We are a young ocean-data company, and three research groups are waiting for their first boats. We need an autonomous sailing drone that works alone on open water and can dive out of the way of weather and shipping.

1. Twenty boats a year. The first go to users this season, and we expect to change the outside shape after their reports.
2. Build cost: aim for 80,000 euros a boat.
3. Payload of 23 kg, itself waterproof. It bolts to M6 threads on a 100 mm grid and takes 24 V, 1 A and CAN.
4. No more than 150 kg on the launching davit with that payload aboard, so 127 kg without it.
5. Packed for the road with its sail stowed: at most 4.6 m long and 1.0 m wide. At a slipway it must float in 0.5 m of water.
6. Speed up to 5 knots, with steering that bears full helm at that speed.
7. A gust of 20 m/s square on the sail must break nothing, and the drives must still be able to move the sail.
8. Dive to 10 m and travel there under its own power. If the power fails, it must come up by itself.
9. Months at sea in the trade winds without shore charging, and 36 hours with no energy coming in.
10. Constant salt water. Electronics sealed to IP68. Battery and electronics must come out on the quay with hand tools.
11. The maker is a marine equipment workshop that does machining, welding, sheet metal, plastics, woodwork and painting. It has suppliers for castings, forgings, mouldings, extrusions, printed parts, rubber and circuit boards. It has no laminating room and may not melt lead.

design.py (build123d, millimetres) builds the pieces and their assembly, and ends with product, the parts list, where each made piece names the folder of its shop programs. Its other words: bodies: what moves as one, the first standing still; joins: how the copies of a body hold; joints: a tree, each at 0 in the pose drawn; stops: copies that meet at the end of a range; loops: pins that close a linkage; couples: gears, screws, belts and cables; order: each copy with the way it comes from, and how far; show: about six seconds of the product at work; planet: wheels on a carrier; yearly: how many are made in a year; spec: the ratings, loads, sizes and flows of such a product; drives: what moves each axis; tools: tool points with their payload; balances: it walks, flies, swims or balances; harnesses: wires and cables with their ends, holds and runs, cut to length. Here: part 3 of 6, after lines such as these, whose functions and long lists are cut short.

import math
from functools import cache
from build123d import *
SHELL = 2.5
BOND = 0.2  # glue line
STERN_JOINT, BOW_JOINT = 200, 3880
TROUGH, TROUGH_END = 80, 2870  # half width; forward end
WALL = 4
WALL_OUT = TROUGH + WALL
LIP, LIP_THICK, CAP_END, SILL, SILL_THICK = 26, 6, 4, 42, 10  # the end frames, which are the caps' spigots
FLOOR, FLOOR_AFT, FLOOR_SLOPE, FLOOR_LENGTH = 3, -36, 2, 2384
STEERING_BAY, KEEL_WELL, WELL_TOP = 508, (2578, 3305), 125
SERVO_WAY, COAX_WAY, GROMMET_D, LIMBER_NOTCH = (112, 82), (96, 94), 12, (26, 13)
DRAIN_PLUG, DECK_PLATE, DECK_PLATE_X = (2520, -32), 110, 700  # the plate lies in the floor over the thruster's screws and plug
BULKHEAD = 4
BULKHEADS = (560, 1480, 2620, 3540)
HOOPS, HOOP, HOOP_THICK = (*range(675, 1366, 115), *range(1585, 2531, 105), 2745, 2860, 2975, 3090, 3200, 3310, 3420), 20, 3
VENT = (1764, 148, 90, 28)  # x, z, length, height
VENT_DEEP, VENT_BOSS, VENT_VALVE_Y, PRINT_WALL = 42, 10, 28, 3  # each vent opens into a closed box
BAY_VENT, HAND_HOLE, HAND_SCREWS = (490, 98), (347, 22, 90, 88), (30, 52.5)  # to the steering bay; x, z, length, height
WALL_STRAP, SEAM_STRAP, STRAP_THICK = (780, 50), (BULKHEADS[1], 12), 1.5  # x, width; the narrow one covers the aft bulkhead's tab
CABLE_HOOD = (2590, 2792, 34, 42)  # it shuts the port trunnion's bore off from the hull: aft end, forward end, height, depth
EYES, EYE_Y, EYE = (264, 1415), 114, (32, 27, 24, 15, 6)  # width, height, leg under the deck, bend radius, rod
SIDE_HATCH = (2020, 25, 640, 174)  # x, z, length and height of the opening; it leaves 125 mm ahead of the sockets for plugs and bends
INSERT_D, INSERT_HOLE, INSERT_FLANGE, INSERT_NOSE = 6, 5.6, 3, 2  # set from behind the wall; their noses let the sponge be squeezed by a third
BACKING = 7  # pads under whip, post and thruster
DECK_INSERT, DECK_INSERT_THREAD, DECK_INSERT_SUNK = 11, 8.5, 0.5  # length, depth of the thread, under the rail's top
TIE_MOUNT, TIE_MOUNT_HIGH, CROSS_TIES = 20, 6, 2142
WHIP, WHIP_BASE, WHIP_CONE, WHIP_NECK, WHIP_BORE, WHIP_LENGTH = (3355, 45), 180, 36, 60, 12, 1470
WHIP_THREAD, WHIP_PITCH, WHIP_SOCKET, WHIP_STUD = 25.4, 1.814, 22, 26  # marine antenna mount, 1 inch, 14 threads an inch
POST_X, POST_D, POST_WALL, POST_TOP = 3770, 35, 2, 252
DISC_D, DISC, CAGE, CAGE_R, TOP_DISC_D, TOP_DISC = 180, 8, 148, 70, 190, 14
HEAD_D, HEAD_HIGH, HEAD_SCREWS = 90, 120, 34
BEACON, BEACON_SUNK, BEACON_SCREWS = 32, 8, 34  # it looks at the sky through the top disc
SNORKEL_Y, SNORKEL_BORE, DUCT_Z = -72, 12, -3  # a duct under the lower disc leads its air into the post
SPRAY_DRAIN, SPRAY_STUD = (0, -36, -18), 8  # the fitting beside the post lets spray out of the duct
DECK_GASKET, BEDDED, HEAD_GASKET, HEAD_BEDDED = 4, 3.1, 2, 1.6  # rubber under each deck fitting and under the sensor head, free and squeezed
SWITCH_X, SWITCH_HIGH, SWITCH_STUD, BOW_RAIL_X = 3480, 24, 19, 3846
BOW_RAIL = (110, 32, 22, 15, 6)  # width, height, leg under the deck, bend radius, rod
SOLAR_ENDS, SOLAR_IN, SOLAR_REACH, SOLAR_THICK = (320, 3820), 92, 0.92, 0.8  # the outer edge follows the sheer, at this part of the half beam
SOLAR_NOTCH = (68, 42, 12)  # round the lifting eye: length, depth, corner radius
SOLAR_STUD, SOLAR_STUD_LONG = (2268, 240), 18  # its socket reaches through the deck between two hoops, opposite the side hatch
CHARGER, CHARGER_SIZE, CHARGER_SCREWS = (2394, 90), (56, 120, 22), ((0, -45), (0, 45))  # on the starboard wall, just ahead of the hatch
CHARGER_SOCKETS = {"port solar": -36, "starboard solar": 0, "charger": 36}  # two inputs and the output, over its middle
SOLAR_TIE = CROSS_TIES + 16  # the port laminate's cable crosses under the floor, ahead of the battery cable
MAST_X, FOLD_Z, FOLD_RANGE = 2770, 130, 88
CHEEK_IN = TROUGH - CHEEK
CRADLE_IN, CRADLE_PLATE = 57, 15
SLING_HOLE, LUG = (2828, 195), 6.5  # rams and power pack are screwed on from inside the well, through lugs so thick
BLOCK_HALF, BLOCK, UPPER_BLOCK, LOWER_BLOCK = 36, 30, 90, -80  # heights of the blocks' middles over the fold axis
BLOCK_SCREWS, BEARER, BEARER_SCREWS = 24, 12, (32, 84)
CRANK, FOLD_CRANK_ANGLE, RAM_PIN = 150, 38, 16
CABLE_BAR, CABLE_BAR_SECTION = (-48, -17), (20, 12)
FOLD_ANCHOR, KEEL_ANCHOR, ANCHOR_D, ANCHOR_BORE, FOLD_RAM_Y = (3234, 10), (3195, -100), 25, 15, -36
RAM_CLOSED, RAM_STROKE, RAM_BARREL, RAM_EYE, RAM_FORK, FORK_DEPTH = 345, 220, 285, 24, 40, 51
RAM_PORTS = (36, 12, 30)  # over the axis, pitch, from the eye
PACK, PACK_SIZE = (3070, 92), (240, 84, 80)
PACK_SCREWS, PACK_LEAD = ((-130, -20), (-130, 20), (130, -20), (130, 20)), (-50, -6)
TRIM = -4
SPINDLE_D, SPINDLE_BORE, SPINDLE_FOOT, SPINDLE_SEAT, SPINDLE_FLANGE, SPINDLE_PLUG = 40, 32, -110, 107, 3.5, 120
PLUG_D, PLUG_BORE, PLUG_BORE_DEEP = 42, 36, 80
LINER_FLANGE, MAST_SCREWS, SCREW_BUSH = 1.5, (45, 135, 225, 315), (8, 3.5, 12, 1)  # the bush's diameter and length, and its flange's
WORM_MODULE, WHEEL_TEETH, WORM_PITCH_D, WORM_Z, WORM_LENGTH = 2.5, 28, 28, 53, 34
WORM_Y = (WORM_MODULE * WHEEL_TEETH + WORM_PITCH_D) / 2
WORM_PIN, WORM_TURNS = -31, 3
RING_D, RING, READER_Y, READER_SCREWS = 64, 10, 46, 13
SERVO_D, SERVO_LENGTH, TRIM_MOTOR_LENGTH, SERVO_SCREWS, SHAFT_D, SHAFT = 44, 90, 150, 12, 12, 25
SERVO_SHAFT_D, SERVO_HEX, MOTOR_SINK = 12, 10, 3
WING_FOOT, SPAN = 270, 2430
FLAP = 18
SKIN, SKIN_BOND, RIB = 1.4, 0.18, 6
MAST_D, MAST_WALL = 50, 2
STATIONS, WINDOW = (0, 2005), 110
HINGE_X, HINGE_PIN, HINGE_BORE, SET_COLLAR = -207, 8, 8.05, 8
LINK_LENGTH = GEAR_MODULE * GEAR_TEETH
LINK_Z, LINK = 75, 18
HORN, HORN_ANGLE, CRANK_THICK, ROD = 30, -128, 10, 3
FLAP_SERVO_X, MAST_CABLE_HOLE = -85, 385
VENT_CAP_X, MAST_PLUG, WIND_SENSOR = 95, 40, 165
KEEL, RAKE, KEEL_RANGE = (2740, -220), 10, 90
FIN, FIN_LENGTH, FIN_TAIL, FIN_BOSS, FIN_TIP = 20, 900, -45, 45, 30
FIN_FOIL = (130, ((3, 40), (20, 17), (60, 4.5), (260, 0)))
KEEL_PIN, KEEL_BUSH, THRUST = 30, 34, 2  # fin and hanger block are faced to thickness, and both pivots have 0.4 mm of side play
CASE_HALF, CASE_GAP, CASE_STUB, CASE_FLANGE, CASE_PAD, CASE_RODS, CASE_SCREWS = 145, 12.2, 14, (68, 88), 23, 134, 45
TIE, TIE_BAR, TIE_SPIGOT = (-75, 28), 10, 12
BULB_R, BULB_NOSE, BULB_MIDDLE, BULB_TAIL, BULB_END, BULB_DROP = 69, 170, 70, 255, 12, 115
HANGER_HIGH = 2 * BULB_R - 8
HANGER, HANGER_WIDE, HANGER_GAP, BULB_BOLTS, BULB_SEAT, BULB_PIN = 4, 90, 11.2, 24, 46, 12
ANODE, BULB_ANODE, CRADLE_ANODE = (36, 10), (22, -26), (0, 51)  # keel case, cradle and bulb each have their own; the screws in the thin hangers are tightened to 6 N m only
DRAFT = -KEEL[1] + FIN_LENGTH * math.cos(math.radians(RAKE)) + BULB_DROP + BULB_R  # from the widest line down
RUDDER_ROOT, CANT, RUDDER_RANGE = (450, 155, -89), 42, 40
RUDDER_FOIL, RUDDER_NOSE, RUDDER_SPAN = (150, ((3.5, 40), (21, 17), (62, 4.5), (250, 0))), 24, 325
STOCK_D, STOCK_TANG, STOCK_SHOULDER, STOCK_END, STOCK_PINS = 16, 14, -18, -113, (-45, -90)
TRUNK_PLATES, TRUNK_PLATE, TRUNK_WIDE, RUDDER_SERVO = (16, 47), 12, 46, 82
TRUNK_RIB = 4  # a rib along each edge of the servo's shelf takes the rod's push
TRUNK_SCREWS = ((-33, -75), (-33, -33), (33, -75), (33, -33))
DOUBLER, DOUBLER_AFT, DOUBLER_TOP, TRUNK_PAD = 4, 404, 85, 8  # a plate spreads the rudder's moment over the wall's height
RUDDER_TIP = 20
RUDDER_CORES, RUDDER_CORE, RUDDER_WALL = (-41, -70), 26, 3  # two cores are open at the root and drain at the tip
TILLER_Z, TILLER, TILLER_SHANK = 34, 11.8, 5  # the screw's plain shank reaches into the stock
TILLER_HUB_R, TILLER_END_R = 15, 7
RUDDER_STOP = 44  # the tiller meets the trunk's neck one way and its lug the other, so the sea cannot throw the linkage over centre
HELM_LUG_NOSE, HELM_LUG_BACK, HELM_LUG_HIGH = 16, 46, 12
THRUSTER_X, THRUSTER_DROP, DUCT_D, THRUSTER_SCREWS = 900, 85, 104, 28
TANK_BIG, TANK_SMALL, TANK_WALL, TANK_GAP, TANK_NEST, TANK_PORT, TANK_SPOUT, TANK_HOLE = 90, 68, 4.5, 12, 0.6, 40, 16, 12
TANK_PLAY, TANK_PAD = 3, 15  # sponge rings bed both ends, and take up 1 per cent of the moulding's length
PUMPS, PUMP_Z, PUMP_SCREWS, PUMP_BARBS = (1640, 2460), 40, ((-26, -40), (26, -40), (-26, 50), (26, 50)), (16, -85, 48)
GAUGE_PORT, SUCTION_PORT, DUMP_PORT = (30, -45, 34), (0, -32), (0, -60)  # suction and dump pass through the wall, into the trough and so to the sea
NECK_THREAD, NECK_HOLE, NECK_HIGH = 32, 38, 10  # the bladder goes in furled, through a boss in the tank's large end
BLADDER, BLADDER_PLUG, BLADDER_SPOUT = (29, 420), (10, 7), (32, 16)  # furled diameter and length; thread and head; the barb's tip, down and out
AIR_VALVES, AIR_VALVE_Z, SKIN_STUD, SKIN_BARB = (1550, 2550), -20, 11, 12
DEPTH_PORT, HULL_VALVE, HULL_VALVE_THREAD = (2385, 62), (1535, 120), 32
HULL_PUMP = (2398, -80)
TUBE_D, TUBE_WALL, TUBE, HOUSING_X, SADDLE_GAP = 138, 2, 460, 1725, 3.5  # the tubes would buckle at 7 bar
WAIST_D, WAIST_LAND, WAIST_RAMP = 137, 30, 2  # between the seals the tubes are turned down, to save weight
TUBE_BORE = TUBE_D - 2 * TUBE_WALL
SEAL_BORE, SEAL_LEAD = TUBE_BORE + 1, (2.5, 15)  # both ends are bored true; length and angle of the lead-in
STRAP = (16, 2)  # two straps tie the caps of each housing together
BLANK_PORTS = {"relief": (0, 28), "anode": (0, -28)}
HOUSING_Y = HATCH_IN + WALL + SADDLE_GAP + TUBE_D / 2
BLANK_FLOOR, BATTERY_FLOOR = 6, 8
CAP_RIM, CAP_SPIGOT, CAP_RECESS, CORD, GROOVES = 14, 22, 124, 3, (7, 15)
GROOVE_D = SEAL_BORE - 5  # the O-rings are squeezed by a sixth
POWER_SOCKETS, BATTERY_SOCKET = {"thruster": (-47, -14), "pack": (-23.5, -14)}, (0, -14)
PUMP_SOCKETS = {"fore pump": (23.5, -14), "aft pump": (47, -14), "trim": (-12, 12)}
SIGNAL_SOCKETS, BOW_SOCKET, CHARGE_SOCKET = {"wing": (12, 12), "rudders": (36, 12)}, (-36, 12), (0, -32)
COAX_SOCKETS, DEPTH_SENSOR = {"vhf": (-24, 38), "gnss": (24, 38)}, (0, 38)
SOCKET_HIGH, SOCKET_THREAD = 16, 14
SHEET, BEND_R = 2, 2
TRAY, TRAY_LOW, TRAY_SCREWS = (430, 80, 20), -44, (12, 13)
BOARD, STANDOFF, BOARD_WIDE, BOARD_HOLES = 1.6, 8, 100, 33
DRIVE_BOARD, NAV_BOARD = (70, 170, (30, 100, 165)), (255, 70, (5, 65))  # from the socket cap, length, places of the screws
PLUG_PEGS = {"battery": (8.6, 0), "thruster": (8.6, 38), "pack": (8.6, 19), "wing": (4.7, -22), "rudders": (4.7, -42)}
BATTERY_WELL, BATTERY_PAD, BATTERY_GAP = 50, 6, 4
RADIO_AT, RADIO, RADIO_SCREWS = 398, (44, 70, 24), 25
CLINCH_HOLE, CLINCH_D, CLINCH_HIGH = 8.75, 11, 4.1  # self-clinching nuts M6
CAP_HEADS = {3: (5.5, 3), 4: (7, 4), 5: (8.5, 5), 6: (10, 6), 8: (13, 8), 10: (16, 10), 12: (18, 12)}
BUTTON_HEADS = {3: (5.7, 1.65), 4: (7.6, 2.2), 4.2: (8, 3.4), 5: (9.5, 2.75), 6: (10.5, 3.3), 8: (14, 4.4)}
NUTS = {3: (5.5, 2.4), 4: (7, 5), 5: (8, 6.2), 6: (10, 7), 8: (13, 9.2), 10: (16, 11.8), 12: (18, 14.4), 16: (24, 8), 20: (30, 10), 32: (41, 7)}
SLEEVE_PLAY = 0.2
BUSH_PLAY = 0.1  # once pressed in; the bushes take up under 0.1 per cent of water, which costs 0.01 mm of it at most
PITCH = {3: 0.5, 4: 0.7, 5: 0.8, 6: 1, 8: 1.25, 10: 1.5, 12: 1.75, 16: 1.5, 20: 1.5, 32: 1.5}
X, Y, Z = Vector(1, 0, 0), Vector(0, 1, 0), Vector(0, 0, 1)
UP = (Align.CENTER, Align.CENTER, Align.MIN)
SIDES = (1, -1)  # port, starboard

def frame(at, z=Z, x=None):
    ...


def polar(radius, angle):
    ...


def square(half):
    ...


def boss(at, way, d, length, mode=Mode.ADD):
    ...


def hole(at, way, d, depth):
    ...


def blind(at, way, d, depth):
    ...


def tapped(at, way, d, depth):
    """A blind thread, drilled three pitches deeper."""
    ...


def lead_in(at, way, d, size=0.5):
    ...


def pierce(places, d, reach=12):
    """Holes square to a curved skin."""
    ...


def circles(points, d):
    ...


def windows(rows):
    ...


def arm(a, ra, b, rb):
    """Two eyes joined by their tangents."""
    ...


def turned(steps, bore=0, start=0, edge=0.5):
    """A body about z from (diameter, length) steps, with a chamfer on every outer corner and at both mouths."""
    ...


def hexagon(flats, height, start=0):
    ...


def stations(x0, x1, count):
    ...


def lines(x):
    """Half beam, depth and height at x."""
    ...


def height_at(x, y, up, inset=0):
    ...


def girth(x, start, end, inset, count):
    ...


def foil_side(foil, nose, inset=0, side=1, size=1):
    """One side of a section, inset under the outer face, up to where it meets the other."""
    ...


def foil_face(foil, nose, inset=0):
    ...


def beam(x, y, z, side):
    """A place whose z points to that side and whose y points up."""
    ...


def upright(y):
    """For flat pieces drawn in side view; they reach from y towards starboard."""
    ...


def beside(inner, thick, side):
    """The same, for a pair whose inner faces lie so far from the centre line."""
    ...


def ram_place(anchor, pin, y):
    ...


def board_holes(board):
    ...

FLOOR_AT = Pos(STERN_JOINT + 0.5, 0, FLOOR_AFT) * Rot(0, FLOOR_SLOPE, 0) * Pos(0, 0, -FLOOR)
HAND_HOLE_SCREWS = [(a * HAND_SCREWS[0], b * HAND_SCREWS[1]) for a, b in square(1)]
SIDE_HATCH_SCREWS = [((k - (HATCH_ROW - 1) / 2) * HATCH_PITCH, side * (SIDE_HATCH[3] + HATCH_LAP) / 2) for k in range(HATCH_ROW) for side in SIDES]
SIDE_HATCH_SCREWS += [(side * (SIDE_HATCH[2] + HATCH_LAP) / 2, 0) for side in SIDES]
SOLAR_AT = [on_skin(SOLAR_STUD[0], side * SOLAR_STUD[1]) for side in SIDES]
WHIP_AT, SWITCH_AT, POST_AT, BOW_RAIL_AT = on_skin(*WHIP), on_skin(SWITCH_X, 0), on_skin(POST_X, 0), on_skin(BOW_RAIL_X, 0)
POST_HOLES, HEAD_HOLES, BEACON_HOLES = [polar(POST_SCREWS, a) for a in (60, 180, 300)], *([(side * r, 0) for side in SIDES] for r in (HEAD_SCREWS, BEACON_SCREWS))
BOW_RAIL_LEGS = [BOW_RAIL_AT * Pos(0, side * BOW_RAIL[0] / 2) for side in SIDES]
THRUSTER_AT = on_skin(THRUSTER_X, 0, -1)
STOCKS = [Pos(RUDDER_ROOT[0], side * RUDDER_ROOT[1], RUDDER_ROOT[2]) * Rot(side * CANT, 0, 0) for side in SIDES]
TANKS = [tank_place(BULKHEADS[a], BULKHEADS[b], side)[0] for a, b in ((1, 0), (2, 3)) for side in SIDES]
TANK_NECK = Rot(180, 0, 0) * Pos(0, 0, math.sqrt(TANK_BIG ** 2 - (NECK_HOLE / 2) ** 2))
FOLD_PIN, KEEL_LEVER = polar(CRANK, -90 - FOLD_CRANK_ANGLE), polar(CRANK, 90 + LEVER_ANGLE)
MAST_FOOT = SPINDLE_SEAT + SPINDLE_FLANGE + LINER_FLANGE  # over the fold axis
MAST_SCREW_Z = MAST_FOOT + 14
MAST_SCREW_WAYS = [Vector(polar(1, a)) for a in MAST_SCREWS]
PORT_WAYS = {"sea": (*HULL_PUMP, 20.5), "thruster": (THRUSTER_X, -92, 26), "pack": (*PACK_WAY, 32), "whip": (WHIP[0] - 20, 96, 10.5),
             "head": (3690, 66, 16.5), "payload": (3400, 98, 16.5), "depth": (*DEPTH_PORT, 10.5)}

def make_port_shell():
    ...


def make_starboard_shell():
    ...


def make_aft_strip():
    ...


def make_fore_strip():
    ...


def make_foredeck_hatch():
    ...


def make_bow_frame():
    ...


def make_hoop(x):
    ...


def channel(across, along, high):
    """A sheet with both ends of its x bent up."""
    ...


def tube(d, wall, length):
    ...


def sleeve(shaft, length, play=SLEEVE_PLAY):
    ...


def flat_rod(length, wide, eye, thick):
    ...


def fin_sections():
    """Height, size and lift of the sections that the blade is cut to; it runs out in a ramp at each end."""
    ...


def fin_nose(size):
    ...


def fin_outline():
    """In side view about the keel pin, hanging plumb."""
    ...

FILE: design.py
def make_keel_fin():
    sections = []
    for z, size, lift in fin_sections():
        side = foil_side(FIN_FOIL, fin_nose(size), size=size)
        a, b = side[0] @ 0, side[-1] @ 1
        sections.append(frame((0, z, lift), -Y, X) * Wire(side + Wire.make_polygon([b, (b.X, FIN), (a.X, FIN), a], close=False).edges()))
    waste = Solid.make_loft(sections, ruled=True)
    with BuildPart() as fin:
        extrude(fin_outline(), FIN / 2, both=True)
        add([waste, waste.mirror(Plane.XY)], mode=Mode.SUBTRACT)
        for (x, z), d in (((0, 0), KEEL_BUSH), (KEEL_LEVER, RAM_PIN + 2), ((0, -FIN_LENGTH), BULB_PIN + 2)):
            hole((x, z, -FIN / 2), Z, d, FIN)
            for face in SIDES:
                lead_in((x, z, face * FIN / 2), Z * -face, d)
    return fin.part


def make_keel_bush():
    with BuildPart() as bush:
        turned([(KEEL_BUSH + 0.08, 9.5), (2 * FIN_BOSS - 2, THRUST)], KEEL_PIN + SLEEVE_PLAY, -9.5, 0.3)
    return bush.part


PIN_HEAD, PIN_FLAT, RELIEF = 4, 2, 4
HEADED_PINS = {  # diameter, grip, thread and its length, head
    "Keel pin": (KEEL_PIN, 2 * (CASE_GAP + CASE_STUB), 20, 17, 40), "Ram pin": (RAM_PIN, RAM_FORK, 12, 24, 23), "Bulb pin": (BULB_PIN, 2 * (HANGER_GAP + HANGER), 10, 19, 21)}


def headed_pin(d, grip, thread, length, head):
    """The head lies on z = 0; the nut draws a thick washer, which covers the thread's relief, against the shoulder, and so leaves the joint free."""
    with BuildPart() as pin:
        turned([(thread, length - RELIEF), (thread - 1.6 * PITCH[thread], RELIEF), (d - 0.05, grip), (head, PIN_HEAD)], 0, -grip - length)
        for side in SIDES:
            with Locations((side * head / 2, 0, 0)):
                Box(2 * PIN_FLAT, head, PIN_HEAD, align=UP, mode=Mode.SUBTRACT)
    return pin.part


def make_keel_pin():
    return headed_pin(*HEADED_PINS["Keel pin"])


def make_ram_pin():
    return headed_pin(*HEADED_PINS["Ram pin"])


def make_bulb_pin():
    return headed_pin(*HEADED_PINS["Bulb pin"])


def make_tie_bar():
    return flat_rod(FIN_LENGTH, 20, 12, TIE_BAR)


def make_tie_boss():
    high = CASE_GAP + CASE_STUB - HANGER_GAP - HANGER
    with BuildPart() as stub:
        turned([(TIE_SPIGOT - 0.3, HANGER), (24, high)], 0, -HANGER)
        Hole(4)
    return stub.part


def make_hanger():
    half = HANGER_WIDE / 2
    with BuildPart() as hanger:
        with BuildSketch() as outline:
            Polygon((half, -BULB_DROP - 68), (half, -34), (20, 24), (TIE[0] - 12, TIE[1] + 18), (TIE[0] - 18, TIE[1] - 4), (-half, -34), (-half, -BULB_DROP - 68), align=None)
            fillet(outline.vertices(), 10)
            circles([(0, 0)], BULB_PIN)
            circles([TIE], TIE_SPIGOT)
            circles([BULB_ANODE], 8)
            circles([(side * BULB_BOLTS, -BULB_DROP) for side in SIDES], 12.5)
        extrude(amount=HANGER)
    return hanger.part


def make_hanger_block():
    with BuildPart() as block:
        Box(HANGER_WIDE, HANGER_HIGH, 2 * HANGER_GAP)
        with GridLocations(2 * BULB_BOLTS, 1, 2, 1):
            Hole(6.25)
    return block.part


def bulb_casting():
    """Half of the bulb, lying on its parting face."""
    front, back = BULB_MIDDLE - 15, -15
    with BuildPart(mode=Mode.PRIVATE) as casting:
        with BuildSketch():
            with BuildLine():
                add(Edge.make_ellipse(BULB_NOSE, BULB_R, Plane((front, 0, 0)), 0, 90))
                Line((front, BULB_R), (back, BULB_R))
                TangentArc((back, BULB_R), (back - BULB_TAIL, BULB_END), tangent=(-1, 0))
                Polyline((back - BULB_TAIL, BULB_END), (back - BULB_TAIL, 0), (front + BULB_NOSE, 0))
            make_face()
        revolve(axis=Axis.X, revolution_arc=180)
        split(bisect_by=Plane.XY.offset(1))
    return casting.part


def make_bulb_half():
    casting = bulb_casting()
    with BuildPart() as bulb:
        add(casting)
        Box(HANGER_WIDE + 0.5, 3 * BULB_R, HANGER_GAP + HANGER, align=UP, mode=Mode.SUBTRACT)
        for side in SIDES:
            hole((side * BULB_BOLTS, 0, 0), Z, 13, BULB_R)
            hole((side * BULB_BOLTS, 0, BULB_SEAT), Z, 30, BULB_R)
    return bulb.part


# ======================================================== Rudders
def make_rudder():
    with BuildPart() as blade:
        with BuildSketch(Plane.XY.offset(-RUDDER_SPAN)):
            add(foil_face(RUDDER_FOIL, RUDDER_NOSE))
        extrude(amount=RUDDER_SPAN + STOCK_SHOULDER, dir=Z)
        with BuildSketch(Plane.XZ):  # the root clears the hull at full helm
            Polygon((-20, STOCK_SHOULDER), (-20, 0), (-140, 0), (-140, STOCK_SHOULDER - 18), align=None)
        extrude(amount=15, both=True, mode=Mode.SUBTRACT)
        with BuildSketch(Plane.XZ):
            with Locations((RUDDER_NOSE - RUDDER_FOIL[0] / 2, 0)):
                RectangleRounded(RUDDER_FOIL[0] + 1, 2 * RUDDER_SPAN + 1, RUDDER_TIP)
        extrude(amount=15, both=True, mode=Mode.INTERSECT)
        with BuildSketch():
            with Locations(*[(x, 0) for x in RUDDER_CORES]):
                Rectangle(RUDDER_CORE, 30)
            add(foil_face(RUDDER_FOIL, RUDDER_NOSE, RUDDER_WALL), mode=Mode.INTERSECT)
        extrude(amount=RUDDER_SPAN - 2 * RUDDER_WALL, dir=-Z, mode=Mode.SUBTRACT)
        for x in RUDDER_CORES:
            hole((x, 0, -RUDDER_SPAN), Z, 6, 2 * RUDDER_WALL)
        hole((0, 0, STOCK_END - 1), Z, STOCK_TANG + BOND, 120)
        lead_in((0, 0, STOCK_SHOULDER), -Z, STOCK_TANG + BOND)
        for z in STOCK_PINS:
            hole((-20, 0, z), X, 4 + 2 * BOND, 50)
    return blade.part


def make_rudder_stock():
    with BuildPart() as stock:
        turned([(STOCK_TANG, STOCK_SHOULDER - STOCK_END), (STOCK_D, TRUNK_PLATES[1] + TRUNK_PLATE - STOCK_SHOULDER)], 0, STOCK_END)
        for z in STOCK_PINS:
            hole((-10, 0, z), X, 4, 20)
        hole((-10, 0, TILLER_Z + TILLER / 2), X, 5, 20)
        hole((-STOCK_D / 2, 0, TILLER_Z + TILLER / 2), X, 5.1, TILLER_SHANK)
    return stock.part

def make_rudder_trunk():
    """z runs up the stock."""
    wall = STOCKS[0].inverse() * Pos(RUDDER_ROOT[0], WALL_OUT + DOUBLER, 0)
    foot = [((wall * Pos(0, 2, z)).position.Y, (wall * Pos(0, 2, z)).position.Z) for z in (-26, -82)]
    low, high = TRUNK_PLATES
    tip = [(RUDDER_SERVO + SERVO_D / 2, z) for z in (high, high + TRUNK_PLATE)]
    flank = math.radians(RUDDER_STOP) - math.asin((TILLER_HUB_R - TILLER_END_R) / HORN)
    stop_face = [(x, TILLER_HUB_R / math.cos(flank) + x * math.tan(flank)) for x in (HELM_LUG_NOSE / 2, TRUNK_WIDE / 2)]
    with BuildPart() as trunk:
        with BuildSketch(Plane.YZ):
            Polygon((-19, low), (16, low), (16, low + TRUNK_PLATE), (-16, low + TRUNK_PLATE), (-25, TILLER_Z - 1), (-25, high), *tip,
                    (-14, high + TRUNK_PLATE), *foot, (-40, 31), align=None)
        extrude(amount=TRUNK_WIDE / 2, both=True)
        with BuildSketch(*[Plane.YZ.offset(side * (TRUNK_WIDE + TRUNK_RIB) / 2) for side in SIDES]):  # the ribs run out under the servo's plug
            Polygon((-40, high), *tip, (RUDDER_SERVO, high + TRUNK_PLATE), *foot, align=None)
        extrude(amount=TRUNK_RIB / 2, both=True)
        with Locations(*[(side * TRUNK_WIDE / 2, 0, 0) for side in SIDES]):
            Box(17, 100, high, align=UP, mode=Mode.SUBTRACT)
        with BuildSketch(Plane.XY.offset(high)):  # the stop lug has a face for the port tiller and one for the starboard
            Polygon((0, stop_face[0][1]), *stop_face, (TRUNK_WIDE / 2, HELM_LUG_BACK), (0, HELM_LUG_BACK), align=None)
            mirror(about=Plane.YZ)
        extrude(amount=HELM_LUG_HIGH, dir=-Z)
        with Locations(wall * Pos(0, TRUNK_PAD / 2 + 2, -54)):
            Box(86, TRUNK_PAD + 4, 60)
        seats = [wall * Pos(x, TRUNK_PAD, z) * Rot(-90, 0, 0) for x, z in TRUNK_SCREWS]
        pierce(seats, 5.5, TRUNK_PAD)
        with BuildSketch(*seats):  # captive nuts: the screws are undone from the trough
            RegularPolygon(NUTS[5][0] / 2 + 0.1, 6, major_radius=False)
        extrude(amount=4, mode=Mode.SUBTRACT)
        hole((0, 0, low), Z, STOCK_D + 2, high + TRUNK_PLATE - low)
        hole((0, RUDDER_SERVO, high), Z, SERVO_SHAFT_D + 2, TRUNK_PLATE)
        for x, y in square(SERVO_SCREWS):
            hole((x, RUDDER_SERVO + y, high), Z, 4.5, TRUNK_PLATE)
    return trunk.part


def make_trunk_doubler():
    ends = (DOUBLER_AFT, STEERING_BAY - BULKHEAD / 2 - BOND)
    with BuildPart() as plate:
        with BuildSketch() as outline:
            Polygon(*[(x, round(height_at(x, WALL_OUT + DOUBLER, -1, SHELL + 1))) for x in ends], *[(x, DOUBLER_TOP) for x in ends[::-1]], align=None)
            fillet(outline.vertices(), 5)
            windows([(sum(ends) / 2, 32, 60, 76)])
            circles([(RUDDER_ROOT[0] + x, z) for x, z in TRUNK_SCREWS], 5.5)
        extrude(amount=DOUBLER, dir=Z)
    return plate.part


def make_tiller():
    with BuildPart() as tiller:
        with BuildSketch():
            arm((0, 0), TILLER_HUB_R, (HORN, 0), TILLER_END_R)
            with Locations((-18, 0)):
                Rectangle(10, 30, mode=Mode.SUBTRACT)
            circles([(0, 0)], STOCK_D + 0.05)
            circles([(HORN, 0)], 5)
        extrude(amount=TILLER)
        lead_in((0, 0, 0), Z, STOCK_D + 0.05)
        blind((-13, 0, TILLER / 2), X, 5.1, 31)
    return tiller.part


def make_stock_sleeve():
    return sleeve(STOCK_D, TILLER_Z - TRUNK_PLATES[0] - TRUNK_PLATE - 1.2)


def make_rudder_rod():
    return flat_rod(RUDDER_SERVO, 14, 8, ROD)


# ======================================================== Pressure housings and boards
WAIST = ((TUBE_D / 2, WAIST_LAND), (WAIST_D / 2, WAIST_LAND + WAIST_RAMP), (WAIST_D / 2, TUBE - WAIST_LAND - WAIST_RAMP), (TUBE_D / 2, TUBE - WAIST_LAND))


def make_housing_tube():
    length, angle = SEAL_LEAD
    with BuildPart() as housing:
        tube(TUBE_D, TUBE_WALL, TUBE)
        with BuildSketch(Plane.XZ):
            Polygon(*WAIST, align=None)
        revolve(axis=Axis.Z, mode=Mode.SUBTRACT)
        for z, way in ((0, Z), (TUBE, -Z)):
            hole((0, 0, z), way, SEAL_BORE, CAP_SPIGOT + 2)
            with Locations(frame((0, 0, z), way)):
                Cone(SEAL_BORE / 2 + length * math.tan(math.radians(angle)), SEAL_BORE / 2, length, align=UP, mode=Mode.SUBTRACT)
    return housing.part


def make_cap_strap():
    return flat_rod(TUBE + CAP_RIM, STRAP[0], 6.2, STRAP[1])


CAP_THREADS = (-X, Y, -Y)  # in the rim, for the saddle and the straps


def cap_blank(threads, floor=0):
    """The rim lies on the tube's end at z = 0. threads: (x, y, diameter)."""
    land, width = SEAL_BORE - 0.2, 4.2
    with BuildPart() as cap:
        turned([(land, CAP_SPIGOT - GROOVES[1] - width / 2), (GROOVE_D, width), (land, GROOVES[1] - GROOVES[0] - width), (GROOVE_D, width),
                (land, GROOVES[0] - width / 2), (TUBE_D, CAP_RIM)], 0, -CAP_SPIGOT, 0)
        chamfer([cap.edges().sort_by(Axis.Z)[k] for k in (0, -1)], 1)
        hole((0, 0, 0), -Z, CAP_RECESS, CAP_SPIGOT)
        if floor:
            hole((0, 0, 0), Z, CAP_RECESS - 20, CAP_RIM - floor)
        for out in CAP_THREADS:
            tapped(out * TUBE_D / 2 + Z * CAP_RIM / 2, -out, 6, 11)
        for x, y, d in threads:
            hole((x, y, 0), Z, d, CAP_RIM)
    return cap.part


def make_blank_cap():
    return cap_blank([(x, y, 10) for x, y in BLANK_PORTS.values()], BLANK_FLOOR)


def make_battery_cap():
    return cap_blank([(0, 0, 16), (*CHARGE_SOCKET, 16)], BATTERY_FLOOR)


LARGE_PORTS = [*POWER_SOCKETS.values(), BATTERY_SOCKET, *PUMP_SOCKETS.values(), *SIGNAL_SOCKETS.values(), BOW_SOCKET]


def make_socket_cap():
    blank = cap_blank([(x, y, 16) for x, y in LARGE_PORTS] + [(x, y, 10) for x, y in (*COAX_SOCKETS.values(), DEPTH_SENSOR)])
    with BuildPart() as cap:
        add(blank)
        for side in SIDES:
            tapped((side * TRAY_SCREWS[0], TRAY_LOW + TRAY_SCREWS[1], 0), Z, 4, 7.5)
    return cap.part


def make_saddle():
    with BuildPart() as saddle:
        with BuildSketch():
            with Locations((-TUBE_D / 2 - SADDLE_GAP, 0)):
                Rectangle(20, 104, align=(Align.MIN, Align.CENTER))
            Circle(TUBE_D / 2, mode=Mode.SUBTRACT)
        extrude(amount=6, both=True)
        hole((0, 0, 0), -X, 6.6, TUBE_D)
    return saddle.part


def make_board_tray():
    """x runs from the socket cap into the tube."""
    with BuildPart() as tray:
        channel(*TRAY)
        for side in SIDES:
            hole((-TRAY[0] / 2, side * TRAY_SCREWS[0], TRAY_SCREWS[1]), X, 4.5, TRAY[0])
            hole((RADIO_AT - TRAY[0] / 2, side * RADIO_SCREWS, 0), Z, 4.5, SHEET)
        for board in (DRIVE_BOARD, NAV_BOARD):
            for x, y in board_holes(board):
                hole((board[0] + x - TRAY[0] / 2, y, 0), Z, 3.4, SHEET)
    return tray.part


def make_battery_pad():  # sponge, squeezed by a third
    with BuildPart() as pad:
        tube(TUBE_BORE - 2, 14, BATTERY_PAD)
    return pad.part


def make_tray_disc():
    with BuildPart() as disc:
        with BuildSketch():
            Circle(TUBE_BORE / 2 - 0.3)
            circles([(0, 16)], 70)
            circles([(side * TRAY_SCREWS[0], TRAY_LOW + TRAY_SCREWS[1]) for side in SIDES], 4.5)
        extrude(amount=RIB)
    return disc.part


def circuit_board(board, pegs=()):
    with BuildPart() as laminate:
        with BuildSketch():
            Rectangle(board[1], BOARD_WIDE, align=(Align.MIN, Align.CENTER))
            circles(board_holes(board), 3.2)
            for peg in pegs:
                circles([peg], 3)
        extrude(amount=BOARD)
    return laminate.part


def make_drive_board():
    return circuit_board(DRIVE_BOARD, PLUG_PEGS.values())


def make_navigation_board():
    return circuit_board(NAV_BOARD)


# ======================================================== Bought parts
@cache
def make_cap_screw(d, length):
    with BuildPart() as screw:
        turned([(d, length), CAP_HEADS[d]], 0, -length, 0)
        with BuildSketch(Plane.XY.offset(d)):
            RegularPolygon(0.4 * d, 6, major_radius=False)
        extrude(amount=-d / 2, mode=Mode.SUBTRACT)
    return screw.part


@cache
def make_button_screw(d, length):
    across, high = BUTTON_HEADS[d]
    with BuildPart() as screw:
        turned([(d, length), (across, high)], 0, -length, 0)
        chamfer(screw.edges().sort_by(Axis.Z)[-1], 0.65 * high)
        with BuildSketch(Plane.XY.offset(high)):
            RegularPolygon(0.3 * d, 6, major_radius=False)
        extrude(amount=-high / 2, mode=Mode.SUBTRACT)
    return screw.part


@cache
def make_shoulder_screw(d, shoulder, thread, length):
    with BuildPart() as screw:
        turned([(thread, length), (d - 0.06, shoulder), (1.6 * d, 0.5 * d)], 0, -length, 0)
        with BuildSketch(Plane.XY.offset(shoulder + 0.5 * d)):
            RegularPolygon(0.25 * d, 6, major_radius=False)
        extrude(amount=-0.35 * d, mode=Mode.SUBTRACT)
    return screw.part


@cache
def make_nut(d, high=None):
    with BuildPart() as nut:
        hexagon(NUTS[d][0], high or NUTS[d][1])
        Hole(d / 2)
    return nut.part


@cache
def make_plain(d, length, start=0, bore=0):
    """A dowel, set screw, threaded rod, washer or insert."""
    with BuildPart() as piece:
        turned([(d, length)], bore, start, 0 if bore else 0.4)
    return piece.part


@cache
def make_bush(shaft, seat, length, flange, thick):
    with BuildPart() as bush:
        turned([(seat, length - thick), (flange, thick)], shaft + BUSH_PLAY, thick - length, 0)
    return bush.part


def make_hatch_insert():
    """Its knurl is drawn at the size of the hole that it melts into."""
    with BuildPart() as insert:
        turned([(INSERT_D + 4, INSERT_FLANGE), (INSERT_HOLE, WALL + INSERT_NOSE)], 0, -WALL - INSERT_FLANGE, 0)
        hole((0, 0, INSERT_NOSE), -Z, 4, 7.5)
    return insert.part


def make_deck_insert():
    with BuildPart() as insert:
        turned([(INSERT_HOLE, DECK_INSERT)], 0, -DECK_INSERT, 0.3)
        hole((0, 0, 0), -Z, 4, DECK_INSERT_THREAD)
    return insert.part


def make_clinch_nut():
    with BuildPart() as nut:
        turned([(CLINCH_D, CLINCH_HIGH), (CLINCH_HOLE + 0.08, 1.4)], 6, -CLINCH_HIGH, 0)
    return nut.part


def make_screw_bush():
    with BuildPart() as bush:
        turned([SCREW_BUSH[:2], SCREW_BUSH[2:]], 6.1, -SCREW_BUSH[1], 0)
    return bush.part


def make_spindle_grommet():
    """The middle hole grips the cable; the other two drain the mast."""
    with BuildPart() as grommet:
        turned([(PLUG_BORE + 0.08, 12)], 5, -6, 0)
        with GridLocations(22, 1, 2, 1):
            Hole(4)
    return grommet.part


@cache
def make_plug(thread, length, head, high, bore=0):
    """A screw plug, valve or gland with a face seal under its hexagon."""
    with BuildPart() as plug:
        turned([(thread, length), (head - 2, high)], bore, -length, 0)
        hexagon(head, min(high - 1, 5))
    return plug.part


def make_vent_valve():
    """Its inner mouth stands up close under the deck."""
    with BuildPart() as valve:
        turned([(16, VENT_BOSS), (20, 6), (30, 44)], 0, -VENT_BOSS)
        hexagon(22, 5)
        boss((0, 0, 38), Y, 16, 23)
        hole((0, 0, -VENT_BOSS), Z, 12, VENT_BOSS + 45)
        hole((0, 0, 38), Y, 11, 23)
    return valve.part


def make_deck_plate():
    with BuildPart() as ring:
        turned([(DECK_PLATE, 8), (DECK_PLATE + 26, 3)], DECK_PLATE - 10, -8, 0)
    return ring.part


def make_deck_plate_lid():
    with BuildPart() as lid:
        turned([(DECK_PLATE - 10, 10), (DECK_PLATE, 2)], 0, -7, 0)
        with GridLocations(44, 1, 2, 1):
            with Locations((0, 0, -4)):
                Cylinder(17, 9, align=UP, mode=Mode.SUBTRACT)
    return lid.part


def make_deck_socket():
    with BuildPart() as socket:
        turned([(16, SOCKET_THREAD), (12, SOCKET_HIGH)], 0, -SOCKET_THREAD, 0)
        hexagon(19, 5)
    return socket.part


@cache
def make_socket_plug(length):
    with BuildPart() as plug:
        turned([(17, 12), (14, length - 12)], 0, SOCKET_HIGH - 9, 1)
        hole((0, 0, SOCKET_HIGH), -Z, 12, 9)
    return plug.part


def make_set_collar():
    with BuildPart() as collar:
        turned([(16, SET_COLLAR)], HINGE_BORE, -SET_COLLAR / 2, 0.3)
        hole((0, 0, 0), Y, 4, 9)
    return collar.part


def make_o_ring():
    with BuildPart() as ring:
        Torus((GROOVE_D + CORD) / 2, CORD / 2)
    return ring.part


def make_standoff():
    with BuildPart() as standoff:
        hexagon(5.5, STANDOFF)
        boss((0, 0, 0), -Z, 3, 6)
        hole((0, 0, STANDOFF), -Z, 3, 6)
    return standoff.part


def make_tie_mount():
    with BuildPart() as mount:
        Box(TIE_MOUNT, TIE_MOUNT, 2, align=UP)
        Box(12, 6, TIE_MOUNT_HIGH, align=UP)
        with Locations((0, 0, 2)):
            Box(6, 6, 2.2, align=UP, mode=Mode.SUBTRACT)
    return mount.part


def make_ram_barrel():
    over, _, along = RAM_PORTS
    with BuildPart() as barrel:
        turned([(RAM_EYE - 2, 10), (40, RAM_BARREL - 26)], 0, 16, 1)
        boss((0, -RAM_EYE / 2, 0), Y, 42, RAM_EYE)
        with Locations((over - 6, 0, along)):
            Box(28, 36, 30, align=UP)
        boss((22, 0, along + 30), Z, 8, RAM_BARREL - along - 45)
        hole((0, -RAM_EYE / 2, 0), Y, ANCHOR_D + 0.1, RAM_EYE)
        hole((0, 0, 36), Z, RAM_PIN + 0.1, RAM_BARREL)
    return barrel.part


def make_ram_rod():
    """The origin is the fork's pin."""
    with BuildPart() as rod:
        with BuildSketch(Plane.XZ):
            Circle(15)
            Polygon((15, 0), (-15, 0), (-10, -FORK_DEPTH - 7), (10, -FORK_DEPTH - 7), align=None)
            Circle(RAM_PIN / 2 + 0.02, mode=Mode.SUBTRACT)
        extrude(amount=RAM_FORK / 2, both=True)
        Box(40, FIN + 0.6, 2 * FORK_DEPTH, mode=Mode.SUBTRACT)
        boss((0, 0, -FORK_DEPTH), -Z, RAM_PIN, RAM_CLOSED - FORK_DEPTH - 36)
    return rod.part


def make_power_pack():
    """Drawn in side view; z runs inboard from the cheek."""
    length, high, wide = PACK_SIZE
    with BuildPart() as pack:
        Box(length, high - 10, 14, align=UP)
        Box(length + 36, 56, LUG, align=UP)
        boss((-length / 2, 0, wide / 2 + 2), X, wide - 6, length - 50)
        with Locations((length / 2 - 30, 0, 0)):
            Box(60, high - 10, wide, align=UP)
        for x, y in PACK_SCREWS:
            hole((x, y, 0), Z, 5.5, LUG)
    return pack.part


@cache
def make_actuator_case(length, shaft, d=SERVO_D, screws=SERVO_SCREWS, thread=4):
    """A sealed can behind its mounting face at z = 0."""
    with BuildPart() as case:
        turned([(d, 14), (d - 2, length - 32), (d, 18)])
        hole((0, 0, 0), Z, shaft + 0.05, 20)
        for x, y in square(screws):
            hole((x, y, 0), Z, thread, 2.5 * thread)
    return case.part


def make_servo_shaft(d, flats, length, crank, turn):
    with BuildPart() as shaft:
        turned([(d - 0.03, length - crank + 20)], 0, crank - length, 0)
        with BuildSketch(Plane.XY.offset(-length)):
            RegularPolygon(flats / 2 - 0.02, 6, major_radius=False, rotation=turn)
        extrude(amount=crank)
    return shaft.part


def make_trim_motor_shaft():
    with BuildPart() as shaft:
        turned([(SHAFT_D - 0.03, SHAFT + 20)], 0, -SHAFT)
        hole((-SHAFT_D, 0, -BLOCK_HALF - BEARER - WORM_PIN), X, 4, 2 * SHAFT_D)
    return shaft.part


def make_encoder_ring():
    with BuildPart() as ring:
        turned([(RING_D, RING)], SPINDLE_D)
        hole((0, 0, RING / 2), X, 4, RING_D)
    return ring.part


def make_encoder_reader():
    with BuildPart() as reader:
        with Locations((0, RING_D / 2 + 0.5, 0)):
            Box(36, 20, RING + 1, align=(Align.CENTER, Align.MIN, Align.MIN))
        for side in SIDES:
            hole((side * READER_SCREWS, READER_Y, 0), Z, 3.4, RING + 1)
    return reader.part


def make_thruster():
    """z runs down from the hull."""
    with BuildPart() as thruster:
        with BuildSketch():
            Ellipse(THRUSTER_SCREWS + 14, 14)
        extrude(amount=THRUSTER_DROP - DUCT_D / 2 + 4)
        boss((0, 0, 0), -Z, 16, SHELL + BACKING)  # its socket stands up through the bottom
        with BuildSketch(Plane.XY.offset(THRUSTER_DROP)):
            with Locations((-10, DUCT_D / 2 - 5)):
                Ellipse(36, 5)
        revolve(axis=Axis((0, 0, THRUSTER_DROP), X))
        boss((0, 0, THRUSTER_DROP), X, 42, 50)
        with Locations(frame((50, 0, THRUSTER_DROP), X)):
            Cone(21, 6, 26, align=UP)
        with Locations(*[Pos(10, 0, THRUSTER_DROP) * Rot(a, 0, 0) for a in (60, 180, 300)]):
            Box(14, 4, DUCT_D / 2 - 6, align=UP)
        hole((0, 0, THRUSTER_DROP), X, 8.1, 30)
        for side in SIDES:
            hole((side * THRUSTER_SCREWS, 0, 0), Z, 6, 14)
    return thruster.part


def make_propeller():
    lens = lambda half: Wire([Edge.make_three_point_arc((-side * half, 0), (0, side * 1.3), (side * half, 0)) for side in SIDES])
    blade = Solid.make_loft([frame((radius, 0, -13), X, Y) * Rot(0, 0, pitch) * lens(half) for radius, half, pitch in ((10, 10, 45), (27, 16, 26), (38, 8, 19))])
    with BuildPart() as propeller:
        turned([(30, 25.5), (8, 30)], 0, -26)
        with Locations(frame((0, 0, -26), -Z)):
            Cone(14, 4, 18, align=UP)
        with PolarLocations(0, 3):
            add(blade)
    return propeller.part


def make_ballast_pump():
    """z runs out from the wall, y up. The sea side of the pump and the outlet of the dump valve open in its foot."""
    pitch, low, out = PUMP_BARBS
    with BuildPart() as pump:
        with Locations((0, 5, 0)):
            Box(66, 110, 10, align=UP)
        boss((0, -20, 34), Y, 52, 105)
        with Locations((0, -45, 0)):
            Box(60, 50, 66, align=UP)
        for side in SIDES:
            boss((side * pitch, low, out), Y, 8, 16)
        for x, y in PUMP_SCREWS:
            hole((x, y, 0), Z, 5, 9.5)
        for side in SIDES:
            hole((side * 16, -45, 66), -Z, 16, 11)
            hole((side * GAUGE_PORT[0], *GAUGE_PORT[1:]), X * -side, 16, 11)
        for port in (SUCTION_PORT, DUMP_PORT):
            hole((*port, 0), Z, 16, 11)
    return pump.part


def make_hull_pump():
    """z runs out from the wall, y up. The sea port passes through the wall, and the strainer stands in the bilge."""
    with BuildPart() as pump:
        Box(56, 60, 60, align=UP)
        turned([(20, 17)], 15, -17, 0)
        boss((0, 30, 30), Y, 52, 80)
        boss((0, -30, 30), -Y, 24, 34)
        boss((0, -64, 30), -Y, 40, 15)
        boss((19, -30, 50), -Y, 12, 36)  # level probe
    return pump.part


def make_dump_valve():
    with BuildPart() as valve:
        turned([(16, 10), (20, 8), (28, 36)], 0, -10)
        hexagon(22, 6)
    return valve.part


def make_strainer():
    """A skin fitting: its head lies in the trough, and its stem reaches through the wall into the pump."""
    with BuildPart() as strainer:
        turned([(16, SOCKET_THREAD), (32, 7)], 0, -SOCKET_THREAD, 0)
        hole((0, 0, 2), -Z, 11, SOCKET_THREAD + 2)
        hole((0, 0, 2), Z, 28, 4)
        with Locations((0, 0, 7)):
            with GridLocations(3.5, 1, 5, 1):
                Box(2, 22, 3, mode=Mode.SUBTRACT)
    return strainer.part


@cache
def make_wall_fitting(high, bore):
    """M10 through the wall, with a face seal under its hexagon and a barb for a 4 mm hose behind."""
    with BuildPart() as fitting:
        turned([(3, SKIN_BARB), (10, SKIN_STUD), (15, high)], bore, -SKIN_BARB - SKIN_STUD, 0)
        hexagon(17, 4)
    return fitting.part


def make_hull_valve():
    with BuildPart() as valve:
        turned([(HULL_VALVE_THREAD - 2, 26), (HULL_VALVE_THREAD, SOCKET_THREAD), (44, 5)], 24, -26 - SOCKET_THREAD, 0)
        with GridLocations(8, 1, 2, 1):
            Box(2, 30, 5, align=UP)
    return valve.part


def make_snorkel():
    """The float lies in the head, whose mouths are sheltered by the top disc."""
    high = CAGE - 4
    with BuildPart() as snorkel:
        turned([(16, DISC), (18, high - 48), (28, 48)], 0, -DISC, 0)
        hexagon(22, 5)
        hole((0, 0, -DISC), Z, SNORKEL_BORE, DISC + high - 2)
        hole((-14, 0, high - 7), X, 9, 28)
    return snorkel.part


def make_spray_drain():
    return make_plug(10, SPRAY_STUD, 15, 36, 4)


def make_tank_barb():
    with BuildPart() as barb:
        turned([(TANK_HOLE, TANK_WALL), (TANK_HOLE + 10, 3), (3, TANK_SPOUT - 3)], 2, -TANK_WALL, 0)
    return barb.part


def make_tank_neck():
    with BuildPart() as neck:
        turned([(NECK_HOLE, TANK_WALL), (NECK_HOLE + 12, 3), (NECK_HOLE + 4, NECK_HIGH - 3)], NECK_THREAD, -TANK_WALL, 0)
    return neck.part


def make_tank_bladder():
    """Empty and furled, as the air presses it under sail. z runs out of the tank, x down."""
    (across, length), (thread, head), (down, out) = BLADDER, BLADDER_PLUG, BLADDER_SPOUT
    with BuildPart() as bladder:
        turned([(across, length), (20, 12), (NECK_THREAD, thread), (NECK_THREAD + 8, 2), (16, out + 6)], 0, -length - 12 - thread, 0)
        fillet(bladder.edges().sort_by(Axis.Z)[0], 12)
        hexagon(NECK_THREAD, head)
        boss((0, 0, out), X, 8, down)
        hole((0, 0, out), X, 6, down)
        hole((0, 0, out + 4), -Z, 10, length)
    return bladder.part


def make_battery():
    with BuildPart() as battery:
        turned([(TUBE_BORE - 1, TUBE - 2 * CAP_SPIGOT - BATTERY_GAP)], 0, BATTERY_GAP, 2)
        hole((0, 0, TUBE - 2 * CAP_SPIGOT), -Z, 116, BATTERY_WELL)
    return battery.part


def make_solar_laminate(side):
    """As it lies on the deck."""
    length, deep, radius = SOLAR_NOTCH
    sections = []
    for x in stations(*SOLAR_ENDS, 30):
        a, b = (girth(x, (SOLAR_IN, 1), (SOLAR_REACH * lines(x)[0], 1), -out, 8) for out in (BOND / 2 + SOLAR_THICK, BOND / 2))
        sections.append(Wire([a, Edge.make_line(a @ 1, b @ 1), b, Edge.make_line(b @ 0, a @ 0)]))
    with BuildPart() as laminate:
        add(Solid.make_loft(sections))
        with BuildSketch():
            with Locations((EYES[1], SOLAR_IN)):
                RectangleRounded(length, 2 * deep, radius)
        extrude(amount=WING_FOOT, mode=Mode.SUBTRACT)
        with Locations(SOLAR_AT[0] * Pos(0, 0, -SOLAR_STUD_LONG)):
            Cylinder(8, SOLAR_STUD_LONG + SOLAR_THICK / 2, align=UP)
        if side < 0:
            mirror(about=Plane.XZ, mode=Mode.REPLACE)
    return laminate.part


def make_solar_charger():
    """z runs out from the wall, y up."""
    with BuildPart() as charger:
        Box(*CHARGER_SIZE, align=UP)
        fillet(charger.edges().filter_by(Axis.Z), 6)
        for y in CHARGER_SOCKETS.values():
            boss((0, y, CHARGER_SIZE[2]), Z, 14, SOCKET_HIGH)
        for x, y in CHARGER_SCREWS:
            hole((x, y, 0), Z, 5, 9.5)
    return charger.part


@cache
def make_socket(thread, mouth):
    """A bulkhead socket or sensor with a face seal under its hexagon."""
    with BuildPart() as socket:
        turned([(thread, SOCKET_THREAD), (thread - 2, SOCKET_HIGH)], 0, -SOCKET_THREAD, 0)
        hexagon(thread + 3, 5)
        hole((0, 0, SOCKET_HIGH), -Z, mouth, 1)
    return socket.part


def make_depth_sensor():
    with BuildPart() as sensor:
        turned([(10, SOCKET_THREAD), (8, 7), (3, SOCKET_HIGH - 7)], 0, -SOCKET_THREAD, 0)
        hexagon(13, 5)
        hole((0, 0, 0), Z, 2, SOCKET_HIGH)
    return sensor.part


def make_radio():
    with BuildPart() as radio:
        Box(*RADIO, align=UP)
        fillet(radio.edges().filter_by(Axis.Z), 3)
        for side in SIDES:
            hole((0, side * RADIO_SCREWS, 0), Z, 4, 8)
    return radio.part


def make_whip():
    with BuildPart() as whip:
        turned([(32, 50)], edge=2)
        with Locations((0, 0, 50)):
            Cone(12, 4, WHIP_LENGTH - 50, align=UP)
        hole((0, 0, 0), Z, WHIP_THREAD, WHIP_SOCKET)
    return whip.part


@cache
def make_puck(d, high, stud):
    """A sealed deck unit on an M20 stud."""
    with BuildPart() as puck:
        turned([(20, stud), (d, high)], 0, -stud, 0)
        fillet(puck.edges().sort_by(Axis.Z)[-1], 8)
    return puck.part


def make_stop_switch():
    body = make_puck(56, SWITCH_HIGH, SWITCH_STUD)
    with BuildPart() as switch:
        add(body)
        hole((0, 0, SWITCH_HIGH), -Z, 12, 12)
    return switch.part


def make_magnet_key():
    with BuildPart() as key:
        turned([(12, 10), (30, 8)], 0, -10, 1)
    return key.part


def make_sensor_head():
    with BuildPart() as head:
        turned([(HEAD_D + 20, 22), (HEAD_D - 14, 44), (HEAD_D, HEAD_HIGH - 66)], edge=3)
        for side in SIDES:
            hole((side * HEAD_SCREWS, 0, 0), Z, 5, 14)
    return head.part


def make_beacon():
    with BuildPart() as beacon:
        turned([(HEAD_D, BEACON)], edge=2)
        for x, y in BEACON_HOLES:
            hole((x, y, 0), Z, 5, 10)
    return beacon.part


def make_wind_sensor():
    fork = WIND_SENSOR - 52
    with BuildPart() as sensor:
        turned([(16, 14), (34, 20), (28, fork - 32), (36, 12)], 0, -14, 1)
        for a in range(45, 360, 90):
            boss((*polar(8, a), fork - 6), (*polar(26, a), 26), 8, 36)
            boss((*polar(32, a), fork + 15), Z, 11, 25)
            boss((*polar(32, a), fork + 38), Z, 17, 14)
    return sensor.part


def make_anode():
    with BuildPart() as anode:
        turned([ANODE], 8.5, edge=2)
    return anode.part


# ======================================================== Places in the product's frame
FLIP = Rot(180, 0, 0)
BOAT = Pos(0, 0, DRAFT)
CRADLE = BOAT * Pos(MAST_X, 0, FOLD_Z)
SPINDLE = CRADLE * Rot(0, 0, TRIM)
WORM = CRADLE * frame((0, WORM_Y, WORM_Z), X, -Y) * Rot(0, 0, WHEEL_TEETH * TRIM)
TRIM_MOTOR = CRADLE * frame((-BLOCK_HALF - BEARER, WORM_Y, WORM_Z), -X, -Z)
GROMMET = SPINDLE * Pos(0, 0, MAST_FOOT + SPINDLE_PLUG - 7)
MAST_OUTLET = SPINDLE * frame((-MAST_D / 2, 0, MAST_FOOT + MAST_CABLE_HOLE), X)
MAST_SCREW_AT = [SPINDLE * frame(out * MAST_D / 2 + Z * MAST_SCREW_Z, out) for out in MAST_SCREW_WAYS]
WING = SPINDLE * Pos(0, 0, WING_FOOT - FOLD_Z)
LINKS = WING * Pos(HINGE_X, 0, 0) * Rot(0, 0, FLAP / 2)
TAIL = LINKS * Pos(-LINK_LENGTH, 0, 0) * Rot(0, 0, FLAP / 2)
PIVOTS = [pivot * Pos(0, 0, z) for pivot in (WING * Pos(HINGE_X, 0, 0), TAIL * Rot(0, 0, 180)) for z in STATIONS]
FLAP_SERVO = WING * Pos(FLAP_SERVO_X, 0, WINDOW + 2 * RIB)
FLAP_RODS = [WING * Pos(HINGE_X, 0, LINK_Z + LINK + 0.5) * Pos(*polar(side * HORN, HORN_ANGLE + FLAP / 2)) for side in SIDES]
RUDDERS = [BOAT * stock for stock in STOCKS]
RUDDER_SERVOS = [stock * Pos(0, side * RUDDER_SERVO, TRUNK_PLATES[1] + TRUNK_PLATE) for stock, side in zip(RUDDERS, SIDES)]
RUDDER_RODS = [stock * Pos(HORN, 0, TILLER_Z - ROD - 0.5) * Rot(0, 0, 90 * side) for stock, side in zip(RUDDERS, SIDES)]
FLAP_SHAFT_AT = FLAP_SERVO * Rot(0, 0, HORN_ANGLE + FLAP / 2)
CASE = BOAT * Pos(KEEL[0], 0, KEEL[1])
BLADE = CASE * Rot(0, RAKE, 0)
LEVER = BLADE * Pos(KEEL_LEVER[0], 0, KEEL_LEVER[1])
TIP = BLADE * Pos(0, 0, -FIN_LENGTH) * Rot(0, -RAKE, 0)
TIE_BAR_AT = CASE * beside(CASE_GAP + CASE_STUB + 1, TIE_BAR, 1) * Pos(*TIE) * Rot(0, 0, -90 - RAKE)
BULB = TIP * Pos(0, 0, -BULB_DROP)

ANODES = [*(CASE * beam(-TIE[0], side * (CASE_GAP + CASE_STUB), TIE[1], side) for side in SIDES), CRADLE * beam(CRADLE_ANODE[0], -CRADLE_IN, CRADLE_ANODE[1], 1),
          *(TIP * beam(BULB_ANODE[0], side * (HANGER_GAP + HANGER), BULB_ANODE[1], side) for side in SIDES)]
FOLD_RAM, FOLD_REACH = ram_place(FOLD_ANCHOR, (MAST_X + FOLD_PIN[0], FOLD_Z + FOLD_PIN[1]), FOLD_RAM_Y)
KEEL_RAM, KEEL_REACH = ram_place(KEEL_ANCHOR, (LEVER.position.X, LEVER.position.Z - DRAFT), 0)
POWER_PACK = BOAT * upright(CHEEK_IN) * Pos(*PACK)
THRUSTER = BOAT * THRUSTER_AT
PROPELLER = THRUSTER * frame((0, 0, THRUSTER_DROP), X)
PUMP_AT = [BOAT * beam(x, -WALL_OUT, PUMP_Z, -1) for x in PUMPS]
CHARGER_AT = BOAT * beam(CHARGER[0], -WALL_OUT, CHARGER[1], -1)
HULL_PUMP_AT = BOAT * beam(HULL_PUMP[0], WALL_OUT, HULL_PUMP[1], 1)
HULL_VALVE_AT, DEPTH_PORT_AT = (BOAT * beam(x, side * TROUGH, z, -side) for (x, z), side in ((HULL_VALVE, -1), (DEPTH_PORT, 1)))
AIR_VALVE_AT = [BOAT * beam(x, side * TROUGH, AIR_VALVE_Z, -side) for x in AIR_VALVES for side in SIDES]
BLADDERS = [BOAT * tank * TANK_NECK * Pos(0, 0, NECK_HIGH) for tank in TANKS]
SERVO_GROMMET, COAX_GROMMET = (BOAT * frame((STEERING_BAY, *place), -X) for place in (SERVO_WAY, COAX_WAY))
VENT_BOXES = [BOAT * frame((VENT[0], side * WALL_OUT, VENT[1]), Y * side, X) for side in SIDES]
VENT_VALVES = [BOAT * frame((VENT[0] + VENT[2] / 2 + VENT_BOSS, side * (WALL_OUT + VENT_VALVE_Y), VENT[1]), X, Y) for side in SIDES]
PAYLOAD_SOCKET, HEAD_COUPLER, COAX_COUPLER = (BOAT * beam(PORT_WAYS[name][0], TROUGH, PORT_WAYS[name][1], -1) for name in ("payload", "head", "whip"))
DECK_SOCKETS = [VENT_BOXES[1] * Pos(0, 0, VENT_DEEP) * FLIP, PAYLOAD_SOCKET]
HOOD_GLAND = BOAT * frame((CABLE_HOOD[0], WALL_OUT + CABLE_HOOD[3] / 2, FOLD_Z), -X)
DECK_PLATE_AT = BOAT * FLOOR_AT * Pos(DECK_PLATE_X, 0, FLOOR)
SEAM_RUNS = {"outer": (STEERING_BAY + BULKHEAD / 2, BOW_JOINT - LIP), "aft": (STEERING_BAY + BULKHEAD / 2, KEEL_WELL[0] - BULKHEAD / 2), "fore": (KEEL_WELL[1] + BULKHEAD / 2, BOW_JOINT - LIP)}
PIN_COLLARS = [pivot * Pos(0, 0, z) for z in (LINK_Z + LINK + 1.1 + SET_COLLAR / 2, RIB + WINDOW - SET_COLLAR / 2) for pivot in PIVOTS]
VALVE_AT = [pump * Pos(side * 16, -45, 66) for pump, side in zip(PUMP_AT, SIDES)]
GAUGE_AT, SPARE_PORTS = ([pump * frame((end * side * GAUGE_PORT[0], *GAUGE_PORT[1:]), X * end * side, Y) for pump, side in zip(PUMP_AT, SIDES)] for end in (-1, 1))
SPARE_PORTS += [valve * Pos(-side * 32, 0) for valve, side in zip(VALVE_AT, SIDES)]
HOUSINGS = [BOAT * frame((HOUSING_X, side * HOUSING_Y, SIDE_HATCH[1]), X, Y * side) for side in SIDES]
SOCKET_FACE, BATTERY_FACE = (housing * Pos(0, 0, TUBE + CAP_RIM) for housing in HOUSINGS)
RACK = HOUSINGS[0] * frame((0, TRAY_LOW, TUBE), Y, -Z)
BOARD_POSTS = [RACK * Pos(board[0] + x, y, SHEET) for board in (DRIVE_BOARD, NAV_BOARD) for x, y in board_holes(board)]
HEAD = BOAT * Pos(POST_X, 0, POST_TOP)
STRAP_PLANES = [BOAT * beside(TROUGH - STRAP_THICK, STRAP_THICK, side) for side in SIDES]
RAIL_DROP = BOW_RAIL_AT.position.Z - height_at(BOW_RAIL_X, BOW_RAIL[0] / 2, 1)
RAIL_SEATS = [BOAT * leg * Pos(0, 0, BEDDED - RAIL_DROP) for leg in BOW_RAIL_LEGS]
SIDE_HATCH_HOLES = [(SIDE_HATCH[0] + x, SIDE_HATCH[1] + z) for x, z in SIDE_HATCH_SCREWS]
HAND_HOLES = [(HAND_HOLE[0] + x, HAND_HOLE[1] + z) for x, z in HAND_HOLE_SCREWS]
TRUNK_HOLES = [(RUDDER_ROOT[0] + x, z) for x, z in TRUNK_SCREWS]
TIES = {  # cable ties on the outside of the trough walls: side, bundle radius, then x, z and slope of each
    "stern": (1, 3.6, ((2200, 134, 180), (1930, 132, 183), (1640, 124, 184), (1415, 102, 182), (1150, 104, 180), (880, 102, 183), (660, 88, 183))),
    "puck": (1, 1.5, ((270, 8, 185),)),
    "thruster": (1, 4, ((2200, -96, 180), (1900, -96, 180), (1580, -96, 180), (1300, -96, 180), (1060, -94, 180))),
    "mast": (1, 5, ((2470, 130, 0),)),
    "bow": (1, 6.5, ((2480, 95, 0), (2690, 92, 0), (2900, 88, 0))),
    "deck": (1, 4, ((3120, 70, 0), (3280, 70, 0))),
    "post": (1, 2.5, ((3590, 68, 355),)),
    "charge": (-1, 5, ((2000, 132, 0), (2200, 134, 0))),
    "aft pump": (-1, 3.5, ((2220, -108, 175), (1990, -96, 180), (1800, -100, 180)))}
TIE_AT = {f"{name} {k}": BOAT * Pos(x, side * WALL_OUT, z) * Rot(0, -slope, 0) * frame((0, 0, 0), Y * side, X)
          for name, (side, _, places) in TIES.items() for k, (x, z, slope) in enumerate(places, 1)}
TIE_AT |= {f"cross {k}": BOAT * FLOOR_AT * frame((CROSS_TIES, side * 45, 0), -Z, -Y) for k, side in enumerate(SIDES, 1)}
TIE_AT["cradle 1"] = CRADLE * frame((CABLE_BAR[0], 18, CABLE_BAR[1] + CABLE_BAR_SECTION[1] / 2), Z, -X)
TIE_AT["solar 1"] = BOAT * FLOOR_AT * frame((SOLAR_TIE, 0, 0), -Z, -Y)

if __name__ == "__main__":
    def copies(piece, places):
        return [place * piece for place in places]

    def on_walls(y, points, head=1, at=BOAT):
        """Fasteners across the boat, port first; head 1 points outboard, -1 inboard."""
        return [at * beam(x, side * y, z, side * head) for side in SIDES for x, z in points]

    def across(x, thick=BULKHEAD):
        return [BOAT * frame((x - side * thick / 2, 0, 0), X * side, Y * side) for side in SIDES]

    def hoops(number):
        return copies(make_hoop(HOOPS[number]), across(HOOPS[number], HOOP_THICK))

    def tank_pads(numbers, ends):
        return [p for number, end in zip(numbers, ends) for p in across(BULKHEADS[number] + end * (BULKHEAD + TANK_PAD) / 2, TANK_PAD)]

    def rim(housing, z, side, radius):
        return housing * frame((0, side * radius, z), Y * side, Z)

    def radial(z, radius):
        return [SPINDLE * frame((side * radius, 0, z), X * side) for side in SIDES]

    assembly = Compound(children=[
        BOAT * make_port_shell(),  # Port shell-1
        BOAT * make_starboard_shell(),  # Starboard shell-1
        BOAT * make_aft_strip(),  # Aft strip-1
        BOAT * make_fore_strip(),  # Fore strip-1
        BOAT * make_foredeck_hatch(),  # Foredeck hatch-1
        BOAT * make_bow_frame(),  # Bow frame-1
